We've been invited to bid for the regional health service's framework for leg prostheses: about 1,200 feet a year at a fixed price for their amputee clinics. They want an energy-storing foot of the high-profile type for active walkers up to 125 kg, people who walk outdoors at changing speeds. It has to work without charging. We supply the bare module and the clinic adds the foot shell. Under a full-weight user the forefoot should give at least 25 mm at push-off and the heel at least 8 mm at landing, and it should follow ground that slopes 8° sideways.

It must fit a size 27 shell, which is 260 mm long and 72 mm wide inside, in a shoe with a 10 mm heel. Keep it under 200 mm to the top of the leg connection and under 550 g. That connection is the usual male pyramid: 11 mm tall, 18.6 mm across the flats where they would meet the top, flats leaning in 15° towards the bottom, on a dome of 25 mm radius. The receiver grips it with four M8 set screws at 15 N m and must tilt 7° each way. The tender asks for ISO 10328 at P6, on heel and forefoot: 1,530 N for two million cycles, 2,500 N proof and 3,750 N ultimate. Expect rain, sweat and wet shoes, but no sea bathing. If a spring wears out, we must be able to replace it and keep the rest.

Factory cost should stay under €350, because the price is fixed for the whole contract. We have CNC mills and lathes, a welding bay, injection presses, a composites room with heated presses and an oven, and assembly benches. Our regular suppliers do castings, forgings, sheet metal, rubber, heat treatment, plating and anodising, and the usual catalogues cover fasteners.

# The design

## What a step asks of the foot

The user weighs 9.81 × 125 = 1,226 N. I take the forefoot load 120 mm ahead of the pyramid's axis. The spring's upright shank has its mid-plane 23 mm behind that axis, so the lever is 143 mm. That gives 175 N m under the user, 218 N m at the cyclic load and 535 N m at 3,750 N if the load never moves. As the foot bends, it rolls on the ground and the lever shortens.

At the leg connection, each set screw presses with 15 / (0.2 × 0.008) = 9.4 kN. On 15° flats the four pull the pyramid upward with 4 × 9.4 × sin 15° = 9.7 kN.

## Where the spring length comes from

| Option | Result |
|---|---|
| Hinged ankle with rubber bumpers | Pivots and rubber wear over two million cycles, and rubber returns less energy |
| Flat spring with the pyramid on the instep | Loses the bend and shank, where the lever is longest |
| J-shaped spring, clamped high | About 77 mm more spring at levers of 110 to 143 mm; chosen |

The 200 mm height limit leaves room for the J. Its outer radius is 53 mm.

Carbon and epoxy suits it. I use 90 GPa and 1,100 MPa in bending, both to be confirmed on coupons. Glass laminate at about 40 GPa needs (90/40)^⅓ = 1.31 times the thickness for equal stiffness and is about 1.26 times as dense. The springs would grow from 235 to about 390 g and the foot to about 645 g, over the limit.

## Keel: thick at the ankle, thin at the toe

The keel is 8.5 mm thick at the shank, 6.5 at the instep, 5.3 at the heel bolts and 2.9 at the toe. It widens from 48 to 64 mm. At the clamp's lower edge the slit leaves 46 mm, so the net section is 46 × 8.5² / 6 = about 550 mm³ and 218 N m gives about 395 MPa.

At 3,750 N the estimate with rolling contact is 800 MPa. Held at 120 mm, the same load gives 535 / 0.55 = 970 MPa at the clamp. In the bend, with a lever of 132 mm and a section of 470 mm³, it gives 1,050 MPa, close to the 1,100. With only 37 mm net at the clamp it would be 535 / 0.45 = 1,190 MPa and the keel would break at about 3,450 N, and a keel that snaps throws its user.

The width costs less give than added thickness would. Bend and shank supply about 60% of the give and lose about 13% of their share, so 29 mm becomes about 27.

Shear between the plies in the clamp is not settled. With rolling contact, 37 mm would bring it close to the 75 MPa limit, and 46 mm brings it to 75 × 37 / 46 = 60 MPa. If the load stays 120 mm ahead, the moment is 535 instead of about 400 N m and the shear about 80 MPa, so the clamp still depends on rolling. How its screws and seat share that moment has to be worked out before release.

A 2.5 mm slit makes two blades, so one side can rise alone. It ends in the lower shank screw's hole, 14 mm inside the clamp, which keeps a hole away from the clamp's edge.

## A separate heel, bolted at the forefoot

Heel and keel in one laminate would peel where the plies part, and neither could be replaced alone. A bolted heel spring avoids both. I put its two M6 bolts at the forefoot, 83 mm ahead of the pyramid's axis, where the keel's moment is much lower than at the ankle. One toe blade carrying the whole user at its very tip gives 1,226 × 74 / 115 mm³ = 790 MPa at the bolt hole, without the stress peak at the hole's edge, which drilled coupons must settle.

The heel spring leaves the keel's underside about 93 mm ahead of the heel pad. There it is 6.3 mm thick and about 56 mm wide net, or 370 mm³. With 3,750 N under the pad that is 3,750 × 93 / 370 = 940 MPa. The keel carries the same moment there on about 350 mm³, which gives 1,000 MPa, too close to the 1,100 to count as a pass. As the heel rises it rolls onto the keel, which shortens the lever; by how much has to be worked out before release.

Shell and heel spring lie against each other, so no steel may stand proud below. Countersunk sleeve nuts end 0.2 mm inside the underside.

## Pyramid and adapter: two metals

| Head | Whole foot | Verdict |
|---|---|---|
| All stainless, same shape | about 685 g | Too heavy |
| All titanium | about 525 g | Light enough, but dearer bar and slower cutting work against €350 |
| All aluminium | lightest | Set screws dent the flats at each alignment |
| Aluminium adapter, stainless pyramid | 490 g | Chosen |

The pyramid's M18 × 1 stem is tightened to 18 kN, well above the receiver's 9.7 kN, so its collar stays seated as the receiver is tightened. Whether it also does under the forefoot's 1,530 × 0.12 = 184 N m is still to be calculated. A press fit would leave lasting hoop stress in the 7075, which can crack when wet. An M4 set screw from behind enters a keyway and stops rotation. The keel then covers that screw.

## Clamping a shank that bends

Two M8 screws, 38.5 mm apart, hold the shank. At 22 N m each pulls 22 / (0.2 × 0.008) = 13.75 kN. With friction of 0.2 the pair holds 5.5 kN along the shank, above 3,750 N, and a 2 mm lip on the adapter rests on the keel's top edge.

On a flat seat the keel would pry over the lower edge. The lowest 30 mm therefore curves away at 1,600 mm radius, a drop of 0.28 mm. The shank's stiffness is about 212 N m², so it reaches that curve at 212 / 1.6 = 132 N m, within normal walking.

This rocks the lower screw at each step. Its thread starts 11 mm deep, so 22.5 mm of screw is free to flex and 12.5 mm is engaged. A plain M8 screw would flex across its thread, with little fatigue margin in a screw that holds the foot to the leg, so the free part is turned down to a smooth 6 mm waist. The thread bends like a 6.8 mm rod, so the waist is (6 / 6.8)⁴ = 0.6 times as stiff. It covers 17.5 of the 22.5 mm, so the first engaged thread is bent 22.5 / (17.5 / 0.6 + 5) = 0.66 times as much, about a third less.

The preload gives 13,750 / 28.3 = 490 MPa in the waist, and nearly 700 while tightening twists it. The screws are therefore of class 100 stainless, with a proof stress of 800 MPa. Both are alike, so they can't be mixed up. The cyclic test must show that the lower one lasts.

## Making 1,200 a year

| Piece | Material | Process |
|---|---|---|
| Keel, heel spring | Carbon fibre and epoxy laminate | Laid up, cured in matched dies, drilled, trimmed and slit by milling, painted |
| Adapter | Aluminium 7075-T6 | Turned and milled from bar, anodised |
| Pyramid | Stainless 316, cold drawn | Turned, flats and keyway milled |
| Sleeve nuts | Stainless 316, cold drawn | Turned, tapped, notched |
| Dome washers | Stainless 303 | Turned, blackened |
| Shank screws | Stainless 316, class 100 | Bought, waist turned |
| Lock screws, bolts, wide washers | Stainless | Bought |
| Toe pad | Rubber, self-adhesive | Bought, packed loose |

Matched dies fix both faces. Stiffness follows thickness cubed, so a bagged blank 5% thin would be 14% soft. At 90 minutes a cure, 1,200 keels need 1,800 press hours, which one die set can do in two shifts. The dies ask for thickness that changes gradually, so the innermost plies drop one at a time. Forging or casting tools for the adapter would have only 1,200 pieces a year to pay for them, so it comes from bar.

A glass ply on each face separates carbon from metal there. At cut edges, such as the nuts' countersinks and the keel's top, only the paint does. The adapter's lip presses on that top, and if the paint wears through, wet carbon corrodes the aluminium. It needs an insulating strip, which isn't in the model yet.

## Assembly and replacement

1. Sleeve nuts enter the heel spring from below, then keel, washers and M6 bolts go on from above.
2. The pyramid is screwed into the adapter until its flats are square to the back, then locked.
3. The adapter meets the shank. Dome washers and M8 screws follow from behind, upper screw first.

Every joint is screwed and threadlocked, so either spring can be replaced. There are no cables.

## Check against the brief

| Target | Verdict |
|---|---|
| 125 kg user; 1,530 N cycles | To be tested; 430 to 450 MPa estimated in the keel. The lower shank screw's fatigue life is unproven |
| 2,500 N proof | To be tested; 590 MPa estimated in the keel with rolling contact, about 700 MPa if the load stays 120 mm ahead |
| 3,750 N ultimate | To be tested; 800 MPa estimated in the keel with rolling contact. Missed if the load stays 120 mm ahead: shear between the keel's plies in the clamp is then about 80 MPa, above the 75 MPa limit. Loaded at the heel, the keel sees about 410, 660 and 1,000 MPa at the three loads before rolling contact, so the heel's ultimate load is open |
| Give of 25 and 8 mm | To be tested; 27 and 11 mm estimated |
| 8° side slope | To be tested; a 7° toe lift is 7.6 mm across blades 33 mm apart, or 13°, but the heel spring's undivided front end ties the sides together at the bolts |
| Shell, 260 × 72 mm | Met: 232 × 64 mm |
| Height under 200 mm | Met: 181 mm from the forefoot's bearing, as it stands in the shoe |
| Under 550 g | Met: about 235 springs + 105 adapter + 55 pyramid + 95 fasteners = 490 g |
| 10 mm shoe heel | Met with alignment: the heel bears 9 mm above the forefoot, and the missing 1 mm is 0.4° |
| Pyramid, 7° tilt | To be tested with the clinic's receiver, which must also clear the keel's top edge; the collar's rim stays within 24.9 mm of the dome's centre |
| Works without charging | Met: wholly passive |
| Rain and sweat | To be tested; stainless, anodising, glass plies and sealed edges. The dome washers' 303 pits in salt sooner than 316, which should replace it, and the insulating strip under the adapter's lip is still to be added |
| Replaceable springs | Met |
| 1,200 a year | Met for curing: 1,800 press hours for each spring, each in its own press, which gives roughly 3,500 in two shifts. Hours for lay-up, milling and assembly are not added up yet |
| €350 | Not costed; materials, labour, machine time and bought parts must be priced before we bid |

Two limits remain. The keel would not pass a 4,880 N ultimate test, should a buyer ask for that level. Standing in the shoe, the forefoot bears on the heel spring's front end with the toes 2.4 mm clear. A self-adhesive rubber pad, 2.5 mm thick, is therefore packed with each foot, and the clinic sticks it in the shell under the toes. The model shows neither shell nor pad. The model has no remedy yet for the shear in the clamp: the keel's net width there must grow from 46 mm to more than 80 × 46 / 75 = 49 mm.

design.py (build123d, millimetres) builds the pieces and their assembly, and ends with product, the parts list, where each made piece names the folder of its shop programs. Its other words: bodies: what moves as one, the first standing still; joins: how the copies of a body hold; order: each copy with the way it comes from, and how far; show: about six seconds of the product at work; limbs: a latch, tab or flap that bends as part of its piece; carries: the load of its use; yearly: how many are made in a year; spec: the ratings, loads, sizes and flows of such a product; tools: tool points with their payload.

FILE: design.py
"""Energy-storing carbon fibre prosthetic foot, high profile, size 27: the bare spring module.

The heel points to +x and the toe to -x. The pieces are drawn as the foot stands in its shoe:
the pyramid's axis is x = y = 0, the forefoot bears just above z = 0 and the heel at z = 10, the shoe's heel height.
"""

from math import asin, atan2, copysign, cos, degrees, hypot, radians, sin, sqrt, tan

from build123d import *


# ---- Laminate of both springs: continuous carbon fibre in epoxy, laid up ply by ply and cured in matched dies
# From each face inward: glass fabric, which keeps the carbon off all metal; the woven carbon skin; then unidirectional plies.
# The taper drops the innermost plies one at a time. In bending it has 90 GPa and breaks at 1100 MPa; it shears at 75 MPa.
LAMINATE = "carbon fibre and epoxy laminate"
GLASS_T, WEAVE_T, PLY_T = 0.05, 0.2, 0.2  # cured: 50 g/m2 E-glass, 200 g/m2 3K plain weave, 200 g/m2 T700 tape
PLY_ANGLES = (0, 0, 30, 0, -30, 0, 0, 30, 60, 90, -60, -30)  # to the blade's length, repeated to the middle and mirrored
CURE_C, CURE_BAR, CURE_MINUTES = 130, 7, 90
KEEL_PLIES = {"toe": 12, "seat": 24, "instep": 30, "shank": 40}  # stiffness category 5, for users to 125 kg
HEEL_PLIES = {"seat": 24, "crest": 29, "pad": 17, "tip": 12}
EDGE_BREAK = 0.6  # all round the upper faces
BLANK_MARGIN = 3  # the springs are cured this much larger, then trimmed


def laminate(plies):
    """The cured thickness over so many unidirectional plies."""
    return 2 * (GLASS_T + WEAVE_T) + plies * PLY_T


def other_face(corners, plies, side):
    """The face that lies so many plies above (side 1) or below (-1) each corner of a face; its rounds blend one thickness into the next."""
    ways = [atan2(b[1] - a[1], b[0] - a[0]) for a, b in zip(corners, corners[1:])]
    face = []
    for (x, z, *radius), count, before, after in zip(corners, plies, [ways[0], *ways], [*ways, ways[-1]]):
        thick, way, half = side * laminate(count), (before + after) / 2, (after - before) / 2
        face.append((x - thick * sin(way) / cos(half), z + thick * cos(way) / cos(half), *[r - copysign(1, half) * thick for r in radius]))
    return face


def round_centre(before, corner, after):
    """The centre of the round at a corner."""
    start, end = (atan2(b[1] - a[1], b[0] - a[0]) for a, b in ((before, corner), (corner, after)))
    way, half = (start + end) / 2, (end - start) / 2
    out = copysign(corner[2], half) / cos(half)
    return corner[0] - out * sin(way), corner[1] + out * cos(way)


def arched(face, centre, at):
    """The face with one round set about a given centre below it, so that the laminate keeps its whole thickness through that round."""
    (x, z), before, radius, after = centre, face[at - 1], face[at][2], face[at + 1]
    start = atan2(z - before[1], x - before[0]) + asin(radius / hypot(x - before[0], z - before[1]))
    end = atan2(after[1] - z, after[0] - x) - asin(radius / hypot(after[0] - x, after[1] - z))
    way, out = (start + end) / 2, radius / cos((end - start) / 2)
    return [*face[:at], (x - out * sin(way), z + out * cos(way), radius), *face[at + 1:]]


# ---- Heel bolts: ISO 4017 M6 x 12 on ISO 7093 washers, into countersunk sleeve nuts
KEEL_T, HEEL_T = laminate(KEEL_PLIES["seat"]), laminate(HEEL_PLIES["seat"])
BOLT_PITCH = 33
BOLT_D, BOLT_THREAD, BOLT_L, BOLT_AF, BOLT_HEAD, BOLT_TURN = 6, 1, 12, 10, 4, 35
BOLT_FACE_D, BOLT_FACE = 9, 0.3  # washer face under the head
WASHER_D, WASHER_HOLE, WASHER_T = 18, 6.4, 1.6
BOLT_HOLE, HOLE_LEAD = 6.2, 0.4  # through the keel; countersink where a screw enters the laminate
SLEEVE_HOLE, SLEEVE_PLAY, SLEEVE_SHORT = 9.5, 0.2, 0.2  # the sleeve stays in the heel spring and stops short of the keel
NUT_D, NUT_CONE, NUT_RIM = 16, 120, 0.4  # a shallow cone, which does not wedge the plies apart
NUT_SUNK, NUT_LEAD = 0.2, 0.3  # nut and bolt end inside the heel spring's underside, so no steel touches the foot shell
NOTCH_W, NOTCH_PITCH = 3, 14.5  # two notches in the rim, for the pegs of a pin spanner
NUT_L = HEEL_T - NUT_SUNK - SLEEVE_SHORT
SLEEVE_R, CONE_SLOPE = (SLEEVE_HOLE - SLEEVE_PLAY) / 2, tan(radians(90 - NUT_CONE / 2))
NUT_HEAD = NUT_RIM + (NUT_D / 2 - SLEEVE_R) * CONE_SLOPE
SINK_R = NUT_D / 2 + (NUT_SUNK + NUT_RIM) / CONE_SLOPE

# ---- Bolted seat, where keel and heel spring lie flat on each other; the forefoot stands on the heel spring's front end
SEAT_X, SEAT_Z, SEAT_SLOPE = -83, 8, 9
HEEL_LEAD, LEAD_ROUND = 11.5, 1.5  # the heel spring ends this far ahead of the bolts, with its lower edge rounded
SEAT = Plane.XY.moved(Location((SEAT_X, 0, SEAT_Z), (0, -SEAT_SLOPE, 0)))
UNDER_HEEL = Plane(SEAT.offset(-HEEL_T).origin, SEAT.x_dir, -SEAT.z_dir)


def on_seat(along, above):
    """x and z of a point that is measured from the bolts, along the seat and square to it."""
    point = SEAT.from_local_coords((along, 0, above))
    return point.X, point.Z


# ---- Keel. Each curve is a list of corners, with the radius that rounds them
TOE_X, TOE_Z = -161, 6.5
SHANK_X, SHANK_T, SHANK_TOP = 18.5, laminate(KEEL_PLIES["shank"]), 160
SHANK_BACK = SHANK_X + SHANK_T
FOOT_HALF, SHANK_HALF, SHANK_CORNER = 32, 24, 4
SLIT = 2.5
SEAT_END, INSTEP = (*on_seat(17, 0), 150), (-13, 24.5, 95)  # the heel spring follows the keel's underside between these
KEEL_LOWER = [(TOE_X, TOE_Z), (*on_seat(-44, 0), 200), SEAT_END, INSTEP, (SHANK_BACK, 40.5, 53), (SHANK_BACK, SHANK_TOP)]
KEEL_UPPER = other_face(KEEL_LOWER, [KEEL_PLIES[at] for at in ("toe", "seat", "seat", "instep", "shank", "shank")], 1)
TOE_PLAN = [(-75.5, SLIT / 2, 2), (-70.5, 11.5, 25), (-58.5, 25.5, 45), (-34, FOOT_HALF, 80)]  # one blade, on the seat's plane
BEND_SLOPE = 38  # the keel's taper is drawn on a plane that leans with the J
BEND = Plane.XY.moved(Rot(0, -BEND_SLOPE, 0))
TAPER_PLAN = [(-52, FOOT_HALF, 300), (87, SHANK_HALF, 300)]

# ---- Heel spring
HEEL_X, HEEL_Z = 75, 15
CREST_X = 5
CREST_Z = SEAT_END[1] + (INSTEP[1] - SEAT_END[1]) * (CREST_X - SEAT_END[0]) / (INSTEP[0] - SEAT_END[0])
HEEL_UPPER = [on_seat(-HEEL_LEAD, 0), SEAT_END, (CREST_X, CREST_Z, 140), (58, 13, 45), (HEEL_X, HEEL_Z)]
HEEL_LOWER = arched(other_face(HEEL_UPPER, [HEEL_PLIES[at] for at in ("seat", "seat", "crest", "pad", "tip")], -1), round_centre(*HEEL_UPPER[1:4]), 2)
HEEL_PLAN = [(-HEEL_LEAD, FOOT_HALF), (8, FOOT_HALF, 300), (105, 26, 400), (135, 26, 40), (152.5, 15, 22), (156, SLIT / 2, 3)]  # one blade, on the seat's plane
HEEL_RELIEF_D, HEEL_RELIEF_AT = 6, 18  # round end of the heel's slit, behind the bolts

# ---- Adapter. Dome and pyramid mate with the four-screw receiver of the modular 30 mm tube system
DOME_R, DOME_Z, DOME_TOP = 25, 149.2, 171
HEAD_R, BARREL_Z, NOSE_R, ADAPTER_Z = 20.5, 148.5, 7, 95
RIM_Z = DOME_Z + sqrt(DOME_R**2 - HEAD_R**2)
LAND_R = sqrt(DOME_R**2 - (DOME_TOP - DOME_Z) ** 2)  # where the dome ends, round the pyramid's collar
BARREL_R = ((BARREL_Z - ADAPTER_Z) ** 2 + (HEAD_R - NOSE_R) ** 2) / (2 * (HEAD_R - NOSE_R))
PLATE_T, PLATE_HALF, PLATE_ROUND, EAR_BLEND = 6, 16, 2.5, 4
PLATE_X = SHANK_X - PLATE_T
WEB_HALF, WEB_BLEND = 6.5, 4
SCOOP_R, SCOOP_Z = 17, 138.5
WAIST_R, WAIST_Z = 20, 131.5
WAIST_BEVEL, WAIST_BEVEL_FROM = 0.8, 50  # on the waist's front edge, from so many degrees above its lowest point downward
BEVEL_TIP = WAIST_BEVEL + 0.2  # depth of the cone that cuts it
BEVEL_TIP_R = WAIST_R + WAIST_BEVEL - BEVEL_TIP
BOTTOM_ROUND = 2
BACK_ROUND = 1  # on the plate's lower back edge
# The lower end of the seat curves away as the loaded keel does. The keel rolls on it instead of prying over its edge,
# and hands the ankle moment to both screws. A tighter curve would rock the lower screw too far at each step
ROCKER_R, ROCKER_Z = 1600, 125
ROCKER_DROP = ROCKER_R - sqrt(ROCKER_R**2 - (ROCKER_Z - ADAPTER_Z) ** 2)
WINDOW_TOP, WINDOW_FLOOR = 141, 115
WINDOW = [(PLATE_X, WINDOW_TOP, 4.5), (-10.5, WINDOW_TOP, 11), (-2, WINDOW_FLOOR, 7), (PLATE_X, WINDOW_FLOOR, 4.5)]
LEAD_IN, DRILL_POINT = 0.5, 140  # of the tapped holes

# ---- Shank screws: ISO 4762 M8 x 35 in dome washers; the upper one passes under the pyramid's socket
SCREW_Z = (147.5, 109)
SCREW_D, SCREW_L, SCREW_HEAD_D, SCREW_HEAD, SCREW_KEY = 8, 35, 13, 8, 6
SCREW_HOLE, SCREW_PITCH, SCREW_CORE, SCREW_TAPPED, SCREW_DRILLED = 8.6, 1.25, 6.8, 25.5, 28
SCREW_FREE = 11  # the thread starts this deep, so the screw is long enough to follow the keel's bending
SCREW_WAIST_D, SCREW_WAIST, SCREW_WAIST_ROUND = 6, (3, 20.5), 2  # smooth waist between these depths under the head, where the screw flexes
CUP_D, CUP_H, CUP_ROUND = 21, 11, 3
CUP_BORE, CUP_FLOOR, CUP_BREAK = 13.5, 3, 0.3

# ---- Pyramid: the modular system's male pyramid, four flats at 15 degrees
PYRAMID_H, PYRAMID_LEAN, PYRAMID_AF = 11, 15, 18.6  # across the flats, where they would meet the top
CROWN_R, CROWN_ROUND, NECK_R, NECK_BLEND = 10.8, 3, 8.7, 2
COLLAR_D, COLLAR_T, COLLAR_BEVEL = 24, 0.4, 0.7  # the bevelled rim lies inside the dome's sphere, so the receiver tilts freely over it
COLLAR_SUNK, COLLAR_PLAY, COLLAR_LEAD = 3, 0.1, 0.3  # the collar is drawn down on the floor of its recess
COLLAR_R = (COLLAR_D - COLLAR_PLAY) / 2
CROWN = [(0, PYRAMID_H), (CROWN_R, PYRAMID_H, CROWN_ROUND), (NECK_R, COLLAR_T, NECK_BLEND), (COLLAR_R - COLLAR_BEVEL, COLLAR_T)]
FLAT = [(PYRAMID_AF / 2, PYRAMID_H), (PYRAMID_AF / 2 - (PYRAMID_H - COLLAR_T) * tan(radians(PYRAMID_LEAN)), COLLAR_T, NECK_BLEND), (COLLAR_D, COLLAR_T)]
# The stem is screwed into the head with 18 kN of preload, against the receiver's pull of 9.7 kN. Nothing is pressed into the aluminium.
# Both threads are timed, so that the flats come square to the adapter's back as the collar tightens. Depths count from the dome's top
STEM_D, STEM_PITCH, STEM_LEAD, STEM_CLEAR = 18, 1, 0.7, 0.5  # M18 x 1, 6H/6g; the tip stays clear of the floor
RELIEF_W, SOCKET_RELIEF_D, SOCKET_LEAD = 2, 18.4, 0.3  # thread reliefs; the stem's is half round
SOCKET_WALL = SCREW_D / 2  # between the socket's floor and the upper screw's thread
SOCKET_DEPTH = DOME_TOP - SCREW_Z[0] - SCREW_D / 2 - SOCKET_WALL
STEM_L = SOCKET_DEPTH - STEM_CLEAR
STEM = [(COLLAR_R, COLLAR_LEAD - COLLAR_SUNK), (COLLAR_R - COLLAR_LEAD, -COLLAR_SUNK), (STEM_D / 2, -COLLAR_SUNK), (STEM_D / 2, STEM_LEAD - STEM_L), (STEM_D / 2 - STEM_LEAD, -STEM_L)]
# An ISO 4026 M4 x 12 set screw from the back enters a keyway in the stem. It plugs its own hole, and the keel keeps it in
LOCK_D, LOCK_PITCH, LOCK_L, LOCK_KEY, LOCK_SOCKET = 4, 0.7, 12, 2, 2.5
LOCK_SUNK, LOCK_LEAD, LOCK_CLEAR, KEYWAY_W = 0.5, 0.2, 0.1, 4.5
LOCK_Z = DOME_TOP - SOCKET_DEPTH + LOCK_CLEAR + LOCK_D / 2
KEYWAY_X = SHANK_X - LOCK_SUNK - LOCK_L

UP, DOWN = (Align.CENTER, Align.CENTER, Align.MIN), (Align.CENTER, Align.CENTER, Align.MAX)


def rounded(corners):
    """Lines and arcs through a list of corners."""
    if len(corners) == 2:
        return Line(*corners)
    return FilletPolyline(*[c[:2] for c in corners], radius=[c[2] for c in corners[1:-1]])


def side_view(upper, lower):
    """A spring's section between its two moulded faces."""
    with BuildSketch(Plane.XZ) as sketch:
        with BuildLine():
            rounded(upper)
            rounded(lower)
            Line(upper[0], lower[0])
            Line(upper[-1], lower[-1])
        make_face()
    return sketch.sketch


def both_sides(corners, plane):
    """An outline that is symmetric about the foot's centre line, from the corners of its +y half."""
    ring = [*corners, *[(c[0], -c[1], *c[2:]) for c in reversed(corners)]]
    with BuildSketch(plane) as sketch:
        Polygon(*[c[:2] for c in ring], align=None)
        for c in ring:
            if len(c) > 2:
                fillet(sketch.vertices().sort_by_distance((c[0], c[1], 0))[0], c[2])
    return sketch.sketch


def upper_rim(part, upper):
    """The edges that bound a spring's upper face."""
    with BuildLine(Plane.XZ) as section:
        rounded(upper)

    def lies_on(face):
        return all(section.line.distance_to(Vector(p.X, 0, p.Z)) < 1e-3 for p in (edge @ 0.4 for edge in face.edges()))

    edges = [edge for face in part.faces().filter_by(lies_on) for edge in face.edges()]
    return [edge for edge in edges if sum(edge.is_same(other) for other in edges) == 1]


def make_keel():
    reach = 2 * SHANK_TOP
    with BuildPart() as keel:
        extrude(side_view(KEEL_UPPER, KEEL_LOWER), FOOT_HALF + BLANK_MARGIN, both=True)
        extrude(both_sides([(0, SLIT / 2), *TOE_PLAN, (reach, FOOT_HALF)], SEAT), reach, both=True, mode=Mode.INTERSECT)
        extrude(both_sides([(-reach, FOOT_HALF), *TAPER_PLAN, (reach, SHANK_HALF)], BEND), reach, both=True, mode=Mode.INTERSECT)
        fillet(keel.edges().filter_by(Axis.X).group_by(Axis.Z)[-1], SHANK_CORNER)
        # The lower screw's hole is the slit's round end, well inside the clamp and under the dome washer
        Box(2 * reach, SLIT, 2 * min(SCREW_Z), mode=Mode.SUBTRACT)
        chamfer(upper_rim(keel.part, KEEL_UPPER), EDGE_BREAK)
        with Locations(Plane.YZ.offset(SHANK_BACK)), Locations(*[(0, z) for z in SCREW_Z]):
            CounterSinkHole(SCREW_HOLE / 2, SCREW_HOLE / 2 + HOLE_LEAD, SHANK_T + 1, 90)
        with Locations(SEAT.offset(KEEL_T)), GridLocations(0, BOLT_PITCH, 1, 2):
            CounterSinkHole(BOLT_HOLE / 2, BOLT_HOLE / 2 + HOLE_LEAD, 2 * KEEL_T, 90)
    return keel.part


def make_heel_spring():
    with BuildPart() as heel:
        extrude(side_view(HEEL_UPPER, HEEL_LOWER), FOOT_HALF + BLANK_MARGIN, both=True)
        extrude(both_sides([*HEEL_PLAN, (HEEL_RELIEF_AT, SLIT / 2)], SEAT), HEEL_X, both=True, mode=Mode.INTERSECT)
        chamfer(upper_rim(heel.part, HEEL_UPPER), EDGE_BREAK)
        front = heel.faces().sort_by_distance(SEAT.from_local_coords((-HEEL_LEAD, 0, -HEEL_T / 2)))[0]
        fillet(front.edges().sort_by(Axis.Z)[0], LEAD_ROUND)
        with Locations(UNDER_HEEL):
            with Locations((HEEL_RELIEF_AT, 0, 1)):
                Hole(HEEL_RELIEF_D / 2, 2 * HEEL_T)
            with GridLocations(0, BOLT_PITCH, 1, 2):
                CounterSinkHole(SLEEVE_HOLE / 2, SINK_R, 2 * HEEL_T, NUT_CONE)
    return heel.part


def screw_hole():
    """A shank screw's hole, from the origin toward -z: lead-in, counterbore, thread, and the drilled core with its point."""
    point = SCREW_CORE / 2 / tan(radians(DRILL_POINT / 2))
    section = [(0, 0), (0, -SCREW_DRILLED - point), (SCREW_CORE / 2, -SCREW_DRILLED), (SCREW_CORE / 2, -SCREW_TAPPED), (SCREW_D / 2, -SCREW_TAPPED),
               (SCREW_D / 2, -SCREW_FREE - (SCREW_HOLE - SCREW_D) / 2 / tan(radians(DRILL_POINT / 2))), (SCREW_HOLE / 2, -SCREW_FREE), (SCREW_HOLE / 2, -LEAD_IN), (SCREW_HOLE / 2 + LEAD_IN, 0)]
    with BuildPart() as hole:
        with BuildSketch(Plane.XZ):
            Polygon(*section, align=None)
        revolve(axis=Axis.Z)
    return hole.part


def web_and_plate(far):
    """What the side cuts leave of the adapter: a T in section with its lower edges rounded, and all that lies above the waist."""
    with BuildPart() as kept:
        with BuildSketch(Plane.XY.offset(ADAPTER_Z)):
            add(both_sides([(-far, WEB_HALF), (PLATE_X, WEB_HALF, WEB_BLEND), (PLATE_X, PLATE_HALF, PLATE_ROUND), (far, PLATE_HALF)], Plane.XY))
        extrude(amount=WAIST_Z - ADAPTER_Z)
        fillet(kept.edges().group_by(Axis.Z)[0], BOTTOM_ROUND)
        with Locations((0, 0, WAIST_Z)):
            Box(2 * far, 2 * far, DOME_TOP, align=UP)
        waist = [(far, SCOOP_Z + SCOOP_R), (WEB_HALF, SCOOP_Z + SCOOP_R, SCOOP_R), (WEB_HALF, WAIST_Z - WAIST_R, WAIST_R), (far, WAIST_Z - WAIST_R)]
        with BuildSketch(Plane.YZ):
            with BuildLine():
                rounded(waist)
                Line(waist[0], waist[-1])
            make_face()
            mirror(about=Plane.YZ)
        extrude(amount=far, both=True, mode=Mode.SUBTRACT)
        # Bevel along the lower waist, which runs out beside the window
        axis = Axis((PLATE_X, WEB_HALF + WAIST_R, WAIST_Z), (1, 0, 0))
        with BuildSketch(Plane(axis.position, axis.direction, (0, 1, 0)).rotated((-WAIST_BEVEL_FROM, 0, 0))) as notch:
            Polygon((0, BEVEL_TIP_R), (BEVEL_TIP, BEVEL_TIP_R), (0, WAIST_R + WAIST_BEVEL), align=None)
        bevel = revolve(notch.sketch, axis, WAIST_BEVEL_FROM, mode=Mode.PRIVATE)
        bevel += revolve(notch.sketch, Axis(notch.sketch.vertices().sort_by(Axis.X)[-1], axis.direction), mode=Mode.PRIVATE)
        add([bevel, bevel.mirror(Plane.XZ)], mode=Mode.SUBTRACT)
    return kept.part


def make_adapter():
    far = 2 * HEAD_R
    with BuildPart() as adapter:
        # Barrel and dome
        with BuildSketch(Plane.XZ) as barrel:
            with BuildLine():
                Polyline((LAND_R, DOME_TOP), (0, DOME_TOP), (0, ADAPTER_Z), (NOSE_R, ADAPTER_Z))
                RadiusArc((NOSE_R, ADAPTER_Z), (HEAD_R, BARREL_Z), -BARREL_R)
                Line((HEAD_R, BARREL_Z), (HEAD_R, RIM_Z))
                RadiusArc((HEAD_R, RIM_Z), (LAND_R, DOME_TOP), -DOME_R)
            make_face()
            fillet(barrel.vertices().sort_by_distance((NOSE_R, ADAPTER_Z, 0))[0], BOTTOM_ROUND)
        revolve(axis=Axis.Z)
        # Back plate, with two ears that blend into the head
        with Locations((0, 0, ADAPTER_Z)):
            Box(SHANK_X, 2 * PLATE_HALF, BARREL_Z - ADAPTER_Z, align=(Align.MIN, Align.CENTER, Align.MIN))
        with BuildSketch(Plane.XY.offset(BARREL_Z)) as ears:
            Circle(HEAD_R)
            Rectangle(far, 2 * PLATE_HALF, align=(Align.MIN, Align.CENTER))
            fillet(ears.vertices().filter_by(lambda v: 0 < v.X < SHANK_X), EAR_BLEND)
        extrude(amount=SHANK_TOP - BARREL_Z)
        # Seat for the keel, with its rocker; the head's lip rests on the keel's top edge
        with BuildSketch(Plane.XZ) as seat:
            edge = (SHANK_X - ROCKER_DROP, ADAPTER_Z)
            with BuildLine():
                RadiusArc(edge, (SHANK_X, ROCKER_Z), -ROCKER_R)
                Polyline((SHANK_X, ROCKER_Z), (SHANK_X, SHANK_TOP), (far, SHANK_TOP), (far, 0), (SHANK_X, 0), (edge[0] - 2 * BACK_ROUND, ADAPTER_Z), edge)
            make_face()
            fillet(seat.vertices().sort_by_distance((*edge, 0))[0], BACK_ROUND)
        extrude(amount=far, both=True, mode=Mode.SUBTRACT)
        # Side scoops and window
        add(web_and_plate(far), mode=Mode.INTERSECT)
        with BuildSketch(Plane.XZ):
            with BuildLine():
                FilletPolyline(*[c[:2] for c in WINDOW], radius=[c[2] for c in WINDOW], close=True)
            make_face()
        extrude(amount=far, both=True, mode=Mode.SUBTRACT)
        # Recess for the pyramid's collar, and threaded socket for its stem
        with Locations((0, 0, DOME_TOP)):
            Hole(COLLAR_D / 2, COLLAR_SUNK)
            Cone(COLLAR_D / 2, COLLAR_D / 2 + COLLAR_LEAD, COLLAR_LEAD, align=DOWN, mode=Mode.SUBTRACT)
            Hole(STEM_D / 2, SOCKET_DEPTH)
        with Locations((0, 0, DOME_TOP - COLLAR_SUNK)):
            Cone(STEM_D / 2, STEM_D / 2 + SOCKET_LEAD, SOCKET_LEAD, align=DOWN, mode=Mode.SUBTRACT)
        with Locations((0, 0, DOME_TOP - SOCKET_DEPTH)):
            Cylinder(SOCKET_RELIEF_D / 2, RELIEF_W, align=UP, mode=Mode.SUBTRACT)
        # Threads for the shank screws and the lock screw
        with Locations(Plane.YZ.offset(SHANK_X)):
            with Locations(*[(0, z) for z in SCREW_Z]):
                add(screw_hole(), mode=Mode.SUBTRACT)
            with Locations((0, LOCK_Z)):
                Hole(LOCK_D / 2, SHANK_X)
                Cone(LOCK_D / 2, LOCK_D / 2 + LOCK_LEAD, LOCK_LEAD, align=DOWN, mode=Mode.SUBTRACT)
    return adapter.part


def make_pyramid():
    with BuildPart() as pyramid:
        # Turned head, collar and stem; z = 0 is level with the dome's top
        with BuildSketch(Plane.XZ):
            with BuildLine():
                rounded(CROWN)
                Polyline(CROWN[-1], (COLLAR_R, 0), *STEM, (0, -STEM_L), CROWN[0])
            make_face()
            with Locations((STEM_D / 2, -COLLAR_SUNK - RELIEF_W / 2)):
                Circle(RELIEF_W / 2, mode=Mode.SUBTRACT)
        revolve(axis=Axis.Z)
        # Four leaning flats
        with BuildSketch(Plane.XZ):
            with BuildLine():
                rounded(FLAT)
                Polyline(FLAT[-1], (COLLAR_D, PYRAMID_H), FLAT[0])
            make_face()
        cut = extrude(amount=COLLAR_D, both=True, mode=Mode.PRIVATE)
        with PolarLocations(0, 4):
            add(cut, mode=Mode.SUBTRACT)
        # Keyway for the lock screw, open toward the stem's tip
        with BuildSketch(Plane.YZ.offset(KEYWAY_X)), Locations((0, LOCK_Z - DOME_TOP - KEYWAY_W / 2)):
            SlotCenterToCenter(KEYWAY_W, KEYWAY_W, rotation=90)
        extrude(amount=STEM_D, mode=Mode.SUBTRACT)
    return pyramid.part


def make_dome_washer():
    with BuildPart() as cup:
        Cylinder(CUP_D / 2, CUP_H, align=UP)
        fillet(cup.edges().sort_by(Axis.Z)[-1], CUP_ROUND)
        with Locations((0, 0, CUP_H)):
            CounterBoreHole(SCREW_HOLE / 2, CUP_BORE / 2, CUP_H - CUP_FLOOR)
        chamfer([*cup.edges().group_by(Axis.Z)[0], cup.edges().group_by(Axis.Z)[-1].sort_by(SortBy.RADIUS)[0]], CUP_BREAK)
    return cup.part


def make_sleeve_nut():
    with BuildPart() as nut:
        with BuildSketch(Plane.XZ):
            Polygon((0, 0), (NUT_D / 2, 0), (NUT_D / 2, NUT_RIM), (SLEEVE_R, NUT_HEAD), (SLEEVE_R, NUT_L), (0, NUT_L), align=None)
        revolve(axis=Axis.Z)
        chamfer(nut.edges().sort_by(Axis.Z)[-1], NUT_LEAD)
        with BuildSketch(), PolarLocations((NOTCH_PITCH + NOTCH_W) / 2, 2):
            SlotCenterToCenter(NOTCH_W, NOTCH_W)
        extrude(amount=NUT_HEAD, mode=Mode.SUBTRACT)
        with Locations((0, 0, NUT_L)):
            CounterSinkHole(BOLT_D / 2, BOLT_D / 2 + NUT_LEAD, counter_sink_angle=90)
    return nut.part


def make_shank_screw():
    with BuildPart() as screw:
        Cylinder(SCREW_HEAD_D / 2, SCREW_HEAD, align=UP)
        chamfer(screw.edges().sort_by(Axis.Z)[-1], 0.1 * SCREW_D)
        Cylinder(SCREW_D / 2, SCREW_L, align=DOWN)
        chamfer(screw.edges().sort_by(Axis.Z)[0], SCREW_PITCH / 2)
        # Waist, with flared and rounded ends
        (start, end), core, flare = SCREW_WAIST, SCREW_WAIST_D / 2, SCREW_D - SCREW_WAIST_D
        with BuildSketch(Plane.XZ) as waist:
            Polygon((core + flare, flare - start), (core, -start), (core, -end), (core + flare, -end - flare), align=None)
            fillet(waist.vertices().group_by(Axis.X)[0], SCREW_WAIST_ROUND)
        revolve(axis=Axis.Z, mode=Mode.SUBTRACT)
        with BuildSketch(Plane.XY.offset(SCREW_HEAD)):
            RegularPolygon(SCREW_KEY / 2, 6, major_radius=False)
        extrude(amount=-0.55 * SCREW_HEAD, mode=Mode.SUBTRACT)
    return screw.part


def make_lock_screw():
    with BuildPart() as screw:
        Cylinder(LOCK_D / 2, LOCK_L, align=DOWN)
        chamfer(screw.edges().sort_by(Axis.Z)[0], 0.12 * LOCK_D)
        with BuildSketch():
            RegularPolygon(LOCK_KEY / 2, 6, major_radius=False)
        extrude(amount=-LOCK_SOCKET, mode=Mode.SUBTRACT)
    return screw.part


def make_heel_bolt():
    corner = BOLT_AF / sqrt(3)
    with BuildPart() as bolt:
        Cylinder(BOLT_FACE_D / 2, BOLT_FACE, align=UP)
        with BuildSketch(Plane.XY.offset(BOLT_FACE)):
            RegularPolygon(corner, 6)
        extrude(amount=BOLT_HEAD - BOLT_FACE)
        with BuildSketch(Plane.XZ):
            Polygon((BOLT_AF / 2 - 0.2, BOLT_HEAD), (corner + 1, BOLT_HEAD - 1.1), (corner + 1, BOLT_HEAD), align=None)
        revolve(axis=Axis.Z, mode=Mode.SUBTRACT)
        Cylinder(BOLT_D / 2, BOLT_L, align=DOWN)
        chamfer(bolt.edges().sort_by(Axis.Z)[0], 0.1 * BOLT_D)
    return bolt.part


def make_wide_washer():
    with BuildPart() as washer:
        Cylinder(WASHER_D / 2, WASHER_T, align=UP)
        fillet(washer.edges().sort_by(Axis.Z)[-1], 0.2 * WASHER_T)
        Hole(WASHER_HOLE / 2)
    return washer.part


def on_floor():
    """Out of its shoe the foot leans back about the heel spring's front end, until the round under the heel meets the floor."""
    (x0, z0), (x1, z1) = on_seat(LEAD_ROUND - HEEL_LEAD, LEAD_ROUND - HEEL_T), round_centre(*HEEL_LOWER[-3:])
    lean = atan2(z1 - z0, x1 - x0) - asin((HEEL_LOWER[-2][2] - LEAD_ROUND) / hypot(x1 - x0, z1 - z0))
    return Plane.XY.moved(Location((0, 0, LEAD_ROUND + x0 * sin(lean) - z0 * cos(lean)), (0, degrees(lean), 0))), degrees(lean)


STANDING, LEAN = on_floor()

if __name__ == "__main__":
    foot = STANDING.location
    bolts = [foot * SEAT.location * Pos(0, side * BOLT_PITCH / 2) for side in (-1, 1)]
    screws = [foot * Location((SHANK_BACK, 0, z), (0, 90, 0)) for z in SCREW_Z]
    cup, screw = make_dome_washer(), make_shank_screw()
    nut, washer, bolt = make_sleeve_nut(), make_wide_washer(), make_heel_bolt()
    assembly = Compound(children=[
        foot * make_keel(),  # Keel-1
        foot * make_heel_spring(),  # Heel spring-1
        foot * make_adapter(),  # Adapter-1
        foot * Pos(0, 0, DOME_TOP) * make_pyramid(),  # Pyramid-1
        foot * Location((SHANK_X - LOCK_SUNK, 0, LOCK_Z), (0, 90, 0)) * make_lock_screw(),  # Lock screw-1
        *[place * cup for place in screws],  # Dome washer
        *[place * Pos(0, 0, CUP_FLOOR) * screw for place in screws],  # Shank screw
        *[place * Pos(0, 0, NUT_SUNK - HEEL_T) * Rot(0, 0, 90) * nut for place in bolts],  # Sleeve nut
        *[place * Pos(0, 0, KEEL_T) * washer for place in bolts],  # Wide washer
        *[place * Pos(0, 0, KEEL_T + WASHER_T) * Rot(0, 0, BOLT_TURN) * bolt for place in bolts],  # Heel bolt
    ])

# The foot has no hinge, drive or cable. Under the rated user the ball of the foot rises about 27 mm and the heel about 11 mm.
# As it bends it rolls on the ground, which shortens the lever. At the loads and angles of ISO 10328, P6, the laminate then carries
# 450 MPa at the cyclic 1530 N, 590 at the 2500 N proof load and 800 at the ultimate 3750 N; one blade alone under the user carries up to 790, at its bolt hole.
# One side's blades rising alone give 10 degrees of inversion or eversion, and more.
ANKLE, TOE_ROOT, HEEL_ROOT = (-10, 30), (-95.5, 8.5), (-21, 19)
ANKLE_BACK, ANKLE_FORWARD, TOE_UP, HEEL_UP = -5, 14, 7, 7
USER_KG, MODULE_L = 125, 232
SIDES = {"left": -1, "right": 1}
CLEAR = FOOT_HALF + 10
SEAT_UP, SEAT_DOWN = (list(plane.z_dir.rotate(Axis.Y, LEAN)) for plane in (SEAT, UNDER_HEEL))
ABOVE, BEHIND, AHEAD = list(STANDING.z_dir), list(STANDING.x_dir), list(-STANDING.x_dir)
ON_SHANK = ["Adapter-1", "Pyramid-1", "Lock screw-1", "Dome washer-1", "Dome washer-2", "Shank screw-1", "Shank screw-2"]


def placed(x, y, z):
    return list(STANDING.from_local_coords((x, y, z)))


def blade(name, of, side, root, tip, way, lift):
    """One half of a slit spring, from its root to its tip."""
    xs, ys = sorted((root[0], tip)), sorted((0, side * CLEAR))
    return {"name": name, "of": of, "box": [[xs[0], ys[0], -1], [xs[1], ys[1], ANKLE[1]]], "at": placed(root[0], side * BOLT_PITCH / 2, root[1]), "axis": [0, way, 0], "range": [0, lift]}


def stance(seconds, ankle=0, toes=(0, 0), heels=(0, 0)):
    return {"move": {"ankle": ankle, "left toe": toes[0], "right toe": toes[1], "left heel": heels[0], "right heel": heels[1]}, "seconds": seconds}


product = {
    "name": "Carbon fibre prosthetic foot",
    "yearly": 1200,
    "pieces": {
        "Keel": {"folder": "keel", "material": LAMINATE, "finish": "#4b4b4d paint"},
        "Heel spring": {"folder": "heel_spring", "material": LAMINATE, "finish": "#4b4b4d paint"},
        "Adapter": {"folder": "adapter", "material": "aluminium 7075-T6", "finish": "#17171a anodised",
                    "threads": [{"male": False, "d": STEM_D, "pitch": STEM_PITCH, "from": [0, 0, DOME_TOP - COLLAR_SUNK], "to": [0, 0, DOME_TOP - SOCKET_DEPTH + RELIEF_W]}]},
        # Pyramid and sleeve nuts are cut from cold-drawn bar, EN 10088-3 +C800, with a proof stress of 500 MPa or more
        "Pyramid": {"folder": "pyramid", "material": "stainless steel 316", "finish": "stainless steel",
                    "threads": [{"male": True, "d": STEM_D, "pitch": STEM_PITCH, "from": [0, 0, -COLLAR_SUNK - RELIEF_W], "to": [0, 0, -STEM_L]}]},
        "Sleeve nut": {"folder": "sleeve_nut", "material": "stainless steel 316", "finish": "stainless steel"},
        "Dome washer": {"folder": "dome_washer", "material": "stainless steel 303", "finish": "blackened steel"},
        "Lock screw": {"bought": f"ISO4026 M{LOCK_D}x{LOCK_L}", "material": "stainless steel 316", "finish": "stainless steel"},  # A4-21H
        "Shank screw": {"bought": f"ISO4762 M{SCREW_D}x{SCREW_L}", "material": "stainless steel 316", "finish": "blackened steel"},  # A4-100; its waist is turned here
        "Heel bolt": {"bought": f"ISO4017 M{BOLT_D}x{BOLT_L}", "material": "stainless steel 316", "finish": "stainless steel"},  # A4-80
        "Wide washer": {"bought": f"large washer ISO7093 M{BOLT_D}, {WASHER_D} x {WASHER_T}, stainless A2", "material": "stainless steel 304", "finish": "stainless steel", "grams": 2.8},
    },
    "bodies": {"foot": ["Keel-1", "Heel spring-1"]},
    # Every connection is screwed. Threadlocker on every thread, and round the pyramid's collar, also seals it against sweat and rain
    "joins": [],
    "limbs": [
        {"name": "ankle", "of": "Keel-1", "box": [[ANKLE[0], -CLEAR, 0], [SHANK_BACK + 5, CLEAR, SHANK_TOP + 5]], "at": placed(ANKLE[0], 0, ANKLE[1]), "axis": [0, -1, 0],
         "range": [ANKLE_BACK, ANKLE_FORWARD], "with": ON_SHANK},
        *[blade(f"{name} toe", "Keel-1", side, TOE_ROOT, TOE_X - 5, 1, TOE_UP) for name, side in SIDES.items()],
        *[blade(f"{name} heel", "Heel spring-1", side, HEEL_ROOT, HEEL_X + 5, -1, HEEL_UP) for name, side in SIDES.items()],
    ],
    "order": [
        {"put": ["Heel spring-1"]},
        {"put": ["Sleeve nut-1", "Sleeve nut-2"], "from": SEAT_DOWN, "travel": 15},  # the jig's pegs hold them by their notches until they are bolted
        {"put": ["Keel-1"], "from": SEAT_UP, "travel": 30},
        {"put": ["Wide washer-1", "Wide washer-2"], "from": SEAT_UP, "travel": 10},
        {"put": ["Heel bolt-1", "Heel bolt-2"], "from": SEAT_UP, "travel": 20},  # 8 N m
        {"group": "head", "steps": [  # set at the factory
            {"put": ["Adapter-1"]},
            {"put": ["Pyramid-1"], "from": ABOVE, "travel": 30},  # screwed in by its flats until they are square to the adapter's back, at 50 to 80 N m
            {"put": ["Lock screw-1"], "from": BEHIND, "travel": 20}]},  # 1.5 N m, onto the floor of the keyway
        {"put": ["@head"], "from": AHEAD, "travel": 40},
        {"put": ["Dome washer-1", "Dome washer-2"], "from": BEHIND, "travel": 15},
        {"put": ["Shank screw-1", "Shank screw-2"], "from": BEHIND, "travel": 40},  # 22 N m, the upper one first; the lower one draws the keel onto the rocker
    ],
    "show": [
        stance(0.8, ANKLE_BACK, heels=(HEEL_UP, HEEL_UP)),  # heel strike
        stance(0.7, round(LEAN, 1)),  # mid-stance, with the leg upright
        stance(0.9, ANKLE_FORWARD, toes=(TOE_UP, TOE_UP)),  # roll over the toes
        stance(0.4),  # toe-off: the springs give their energy back
        stance(0.7, ANKLE_BACK, heels=(HEEL_UP, 0)),  # the next step lands on the left edge
        stance(0.6, toes=(TOE_UP, 0), heels=(HEEL_UP, 0)),  # ground that slopes one way
        stance(0.8, toes=(0, TOE_UP), heels=(0, HEEL_UP)),  # and the other
        stance(0.7, ANKLE_FORWARD, toes=(0, TOE_UP)),
        stance(0.4),
    ],
    "tools": [{"on": "Pyramid-1", "at": placed(0, 0, DOME_TOP + PYRAMID_H), "payload_kg": USER_KG}],
    "carries": [{"on": ["Pyramid-1"], "newtons": round(9.81 * USER_KG)}],
    "spec": {"grams": 490, "size": [MODULE_L, 2 * FOOT_HALF, placed(0, 0, DOME_TOP + PYRAMID_H)[2]]},
}
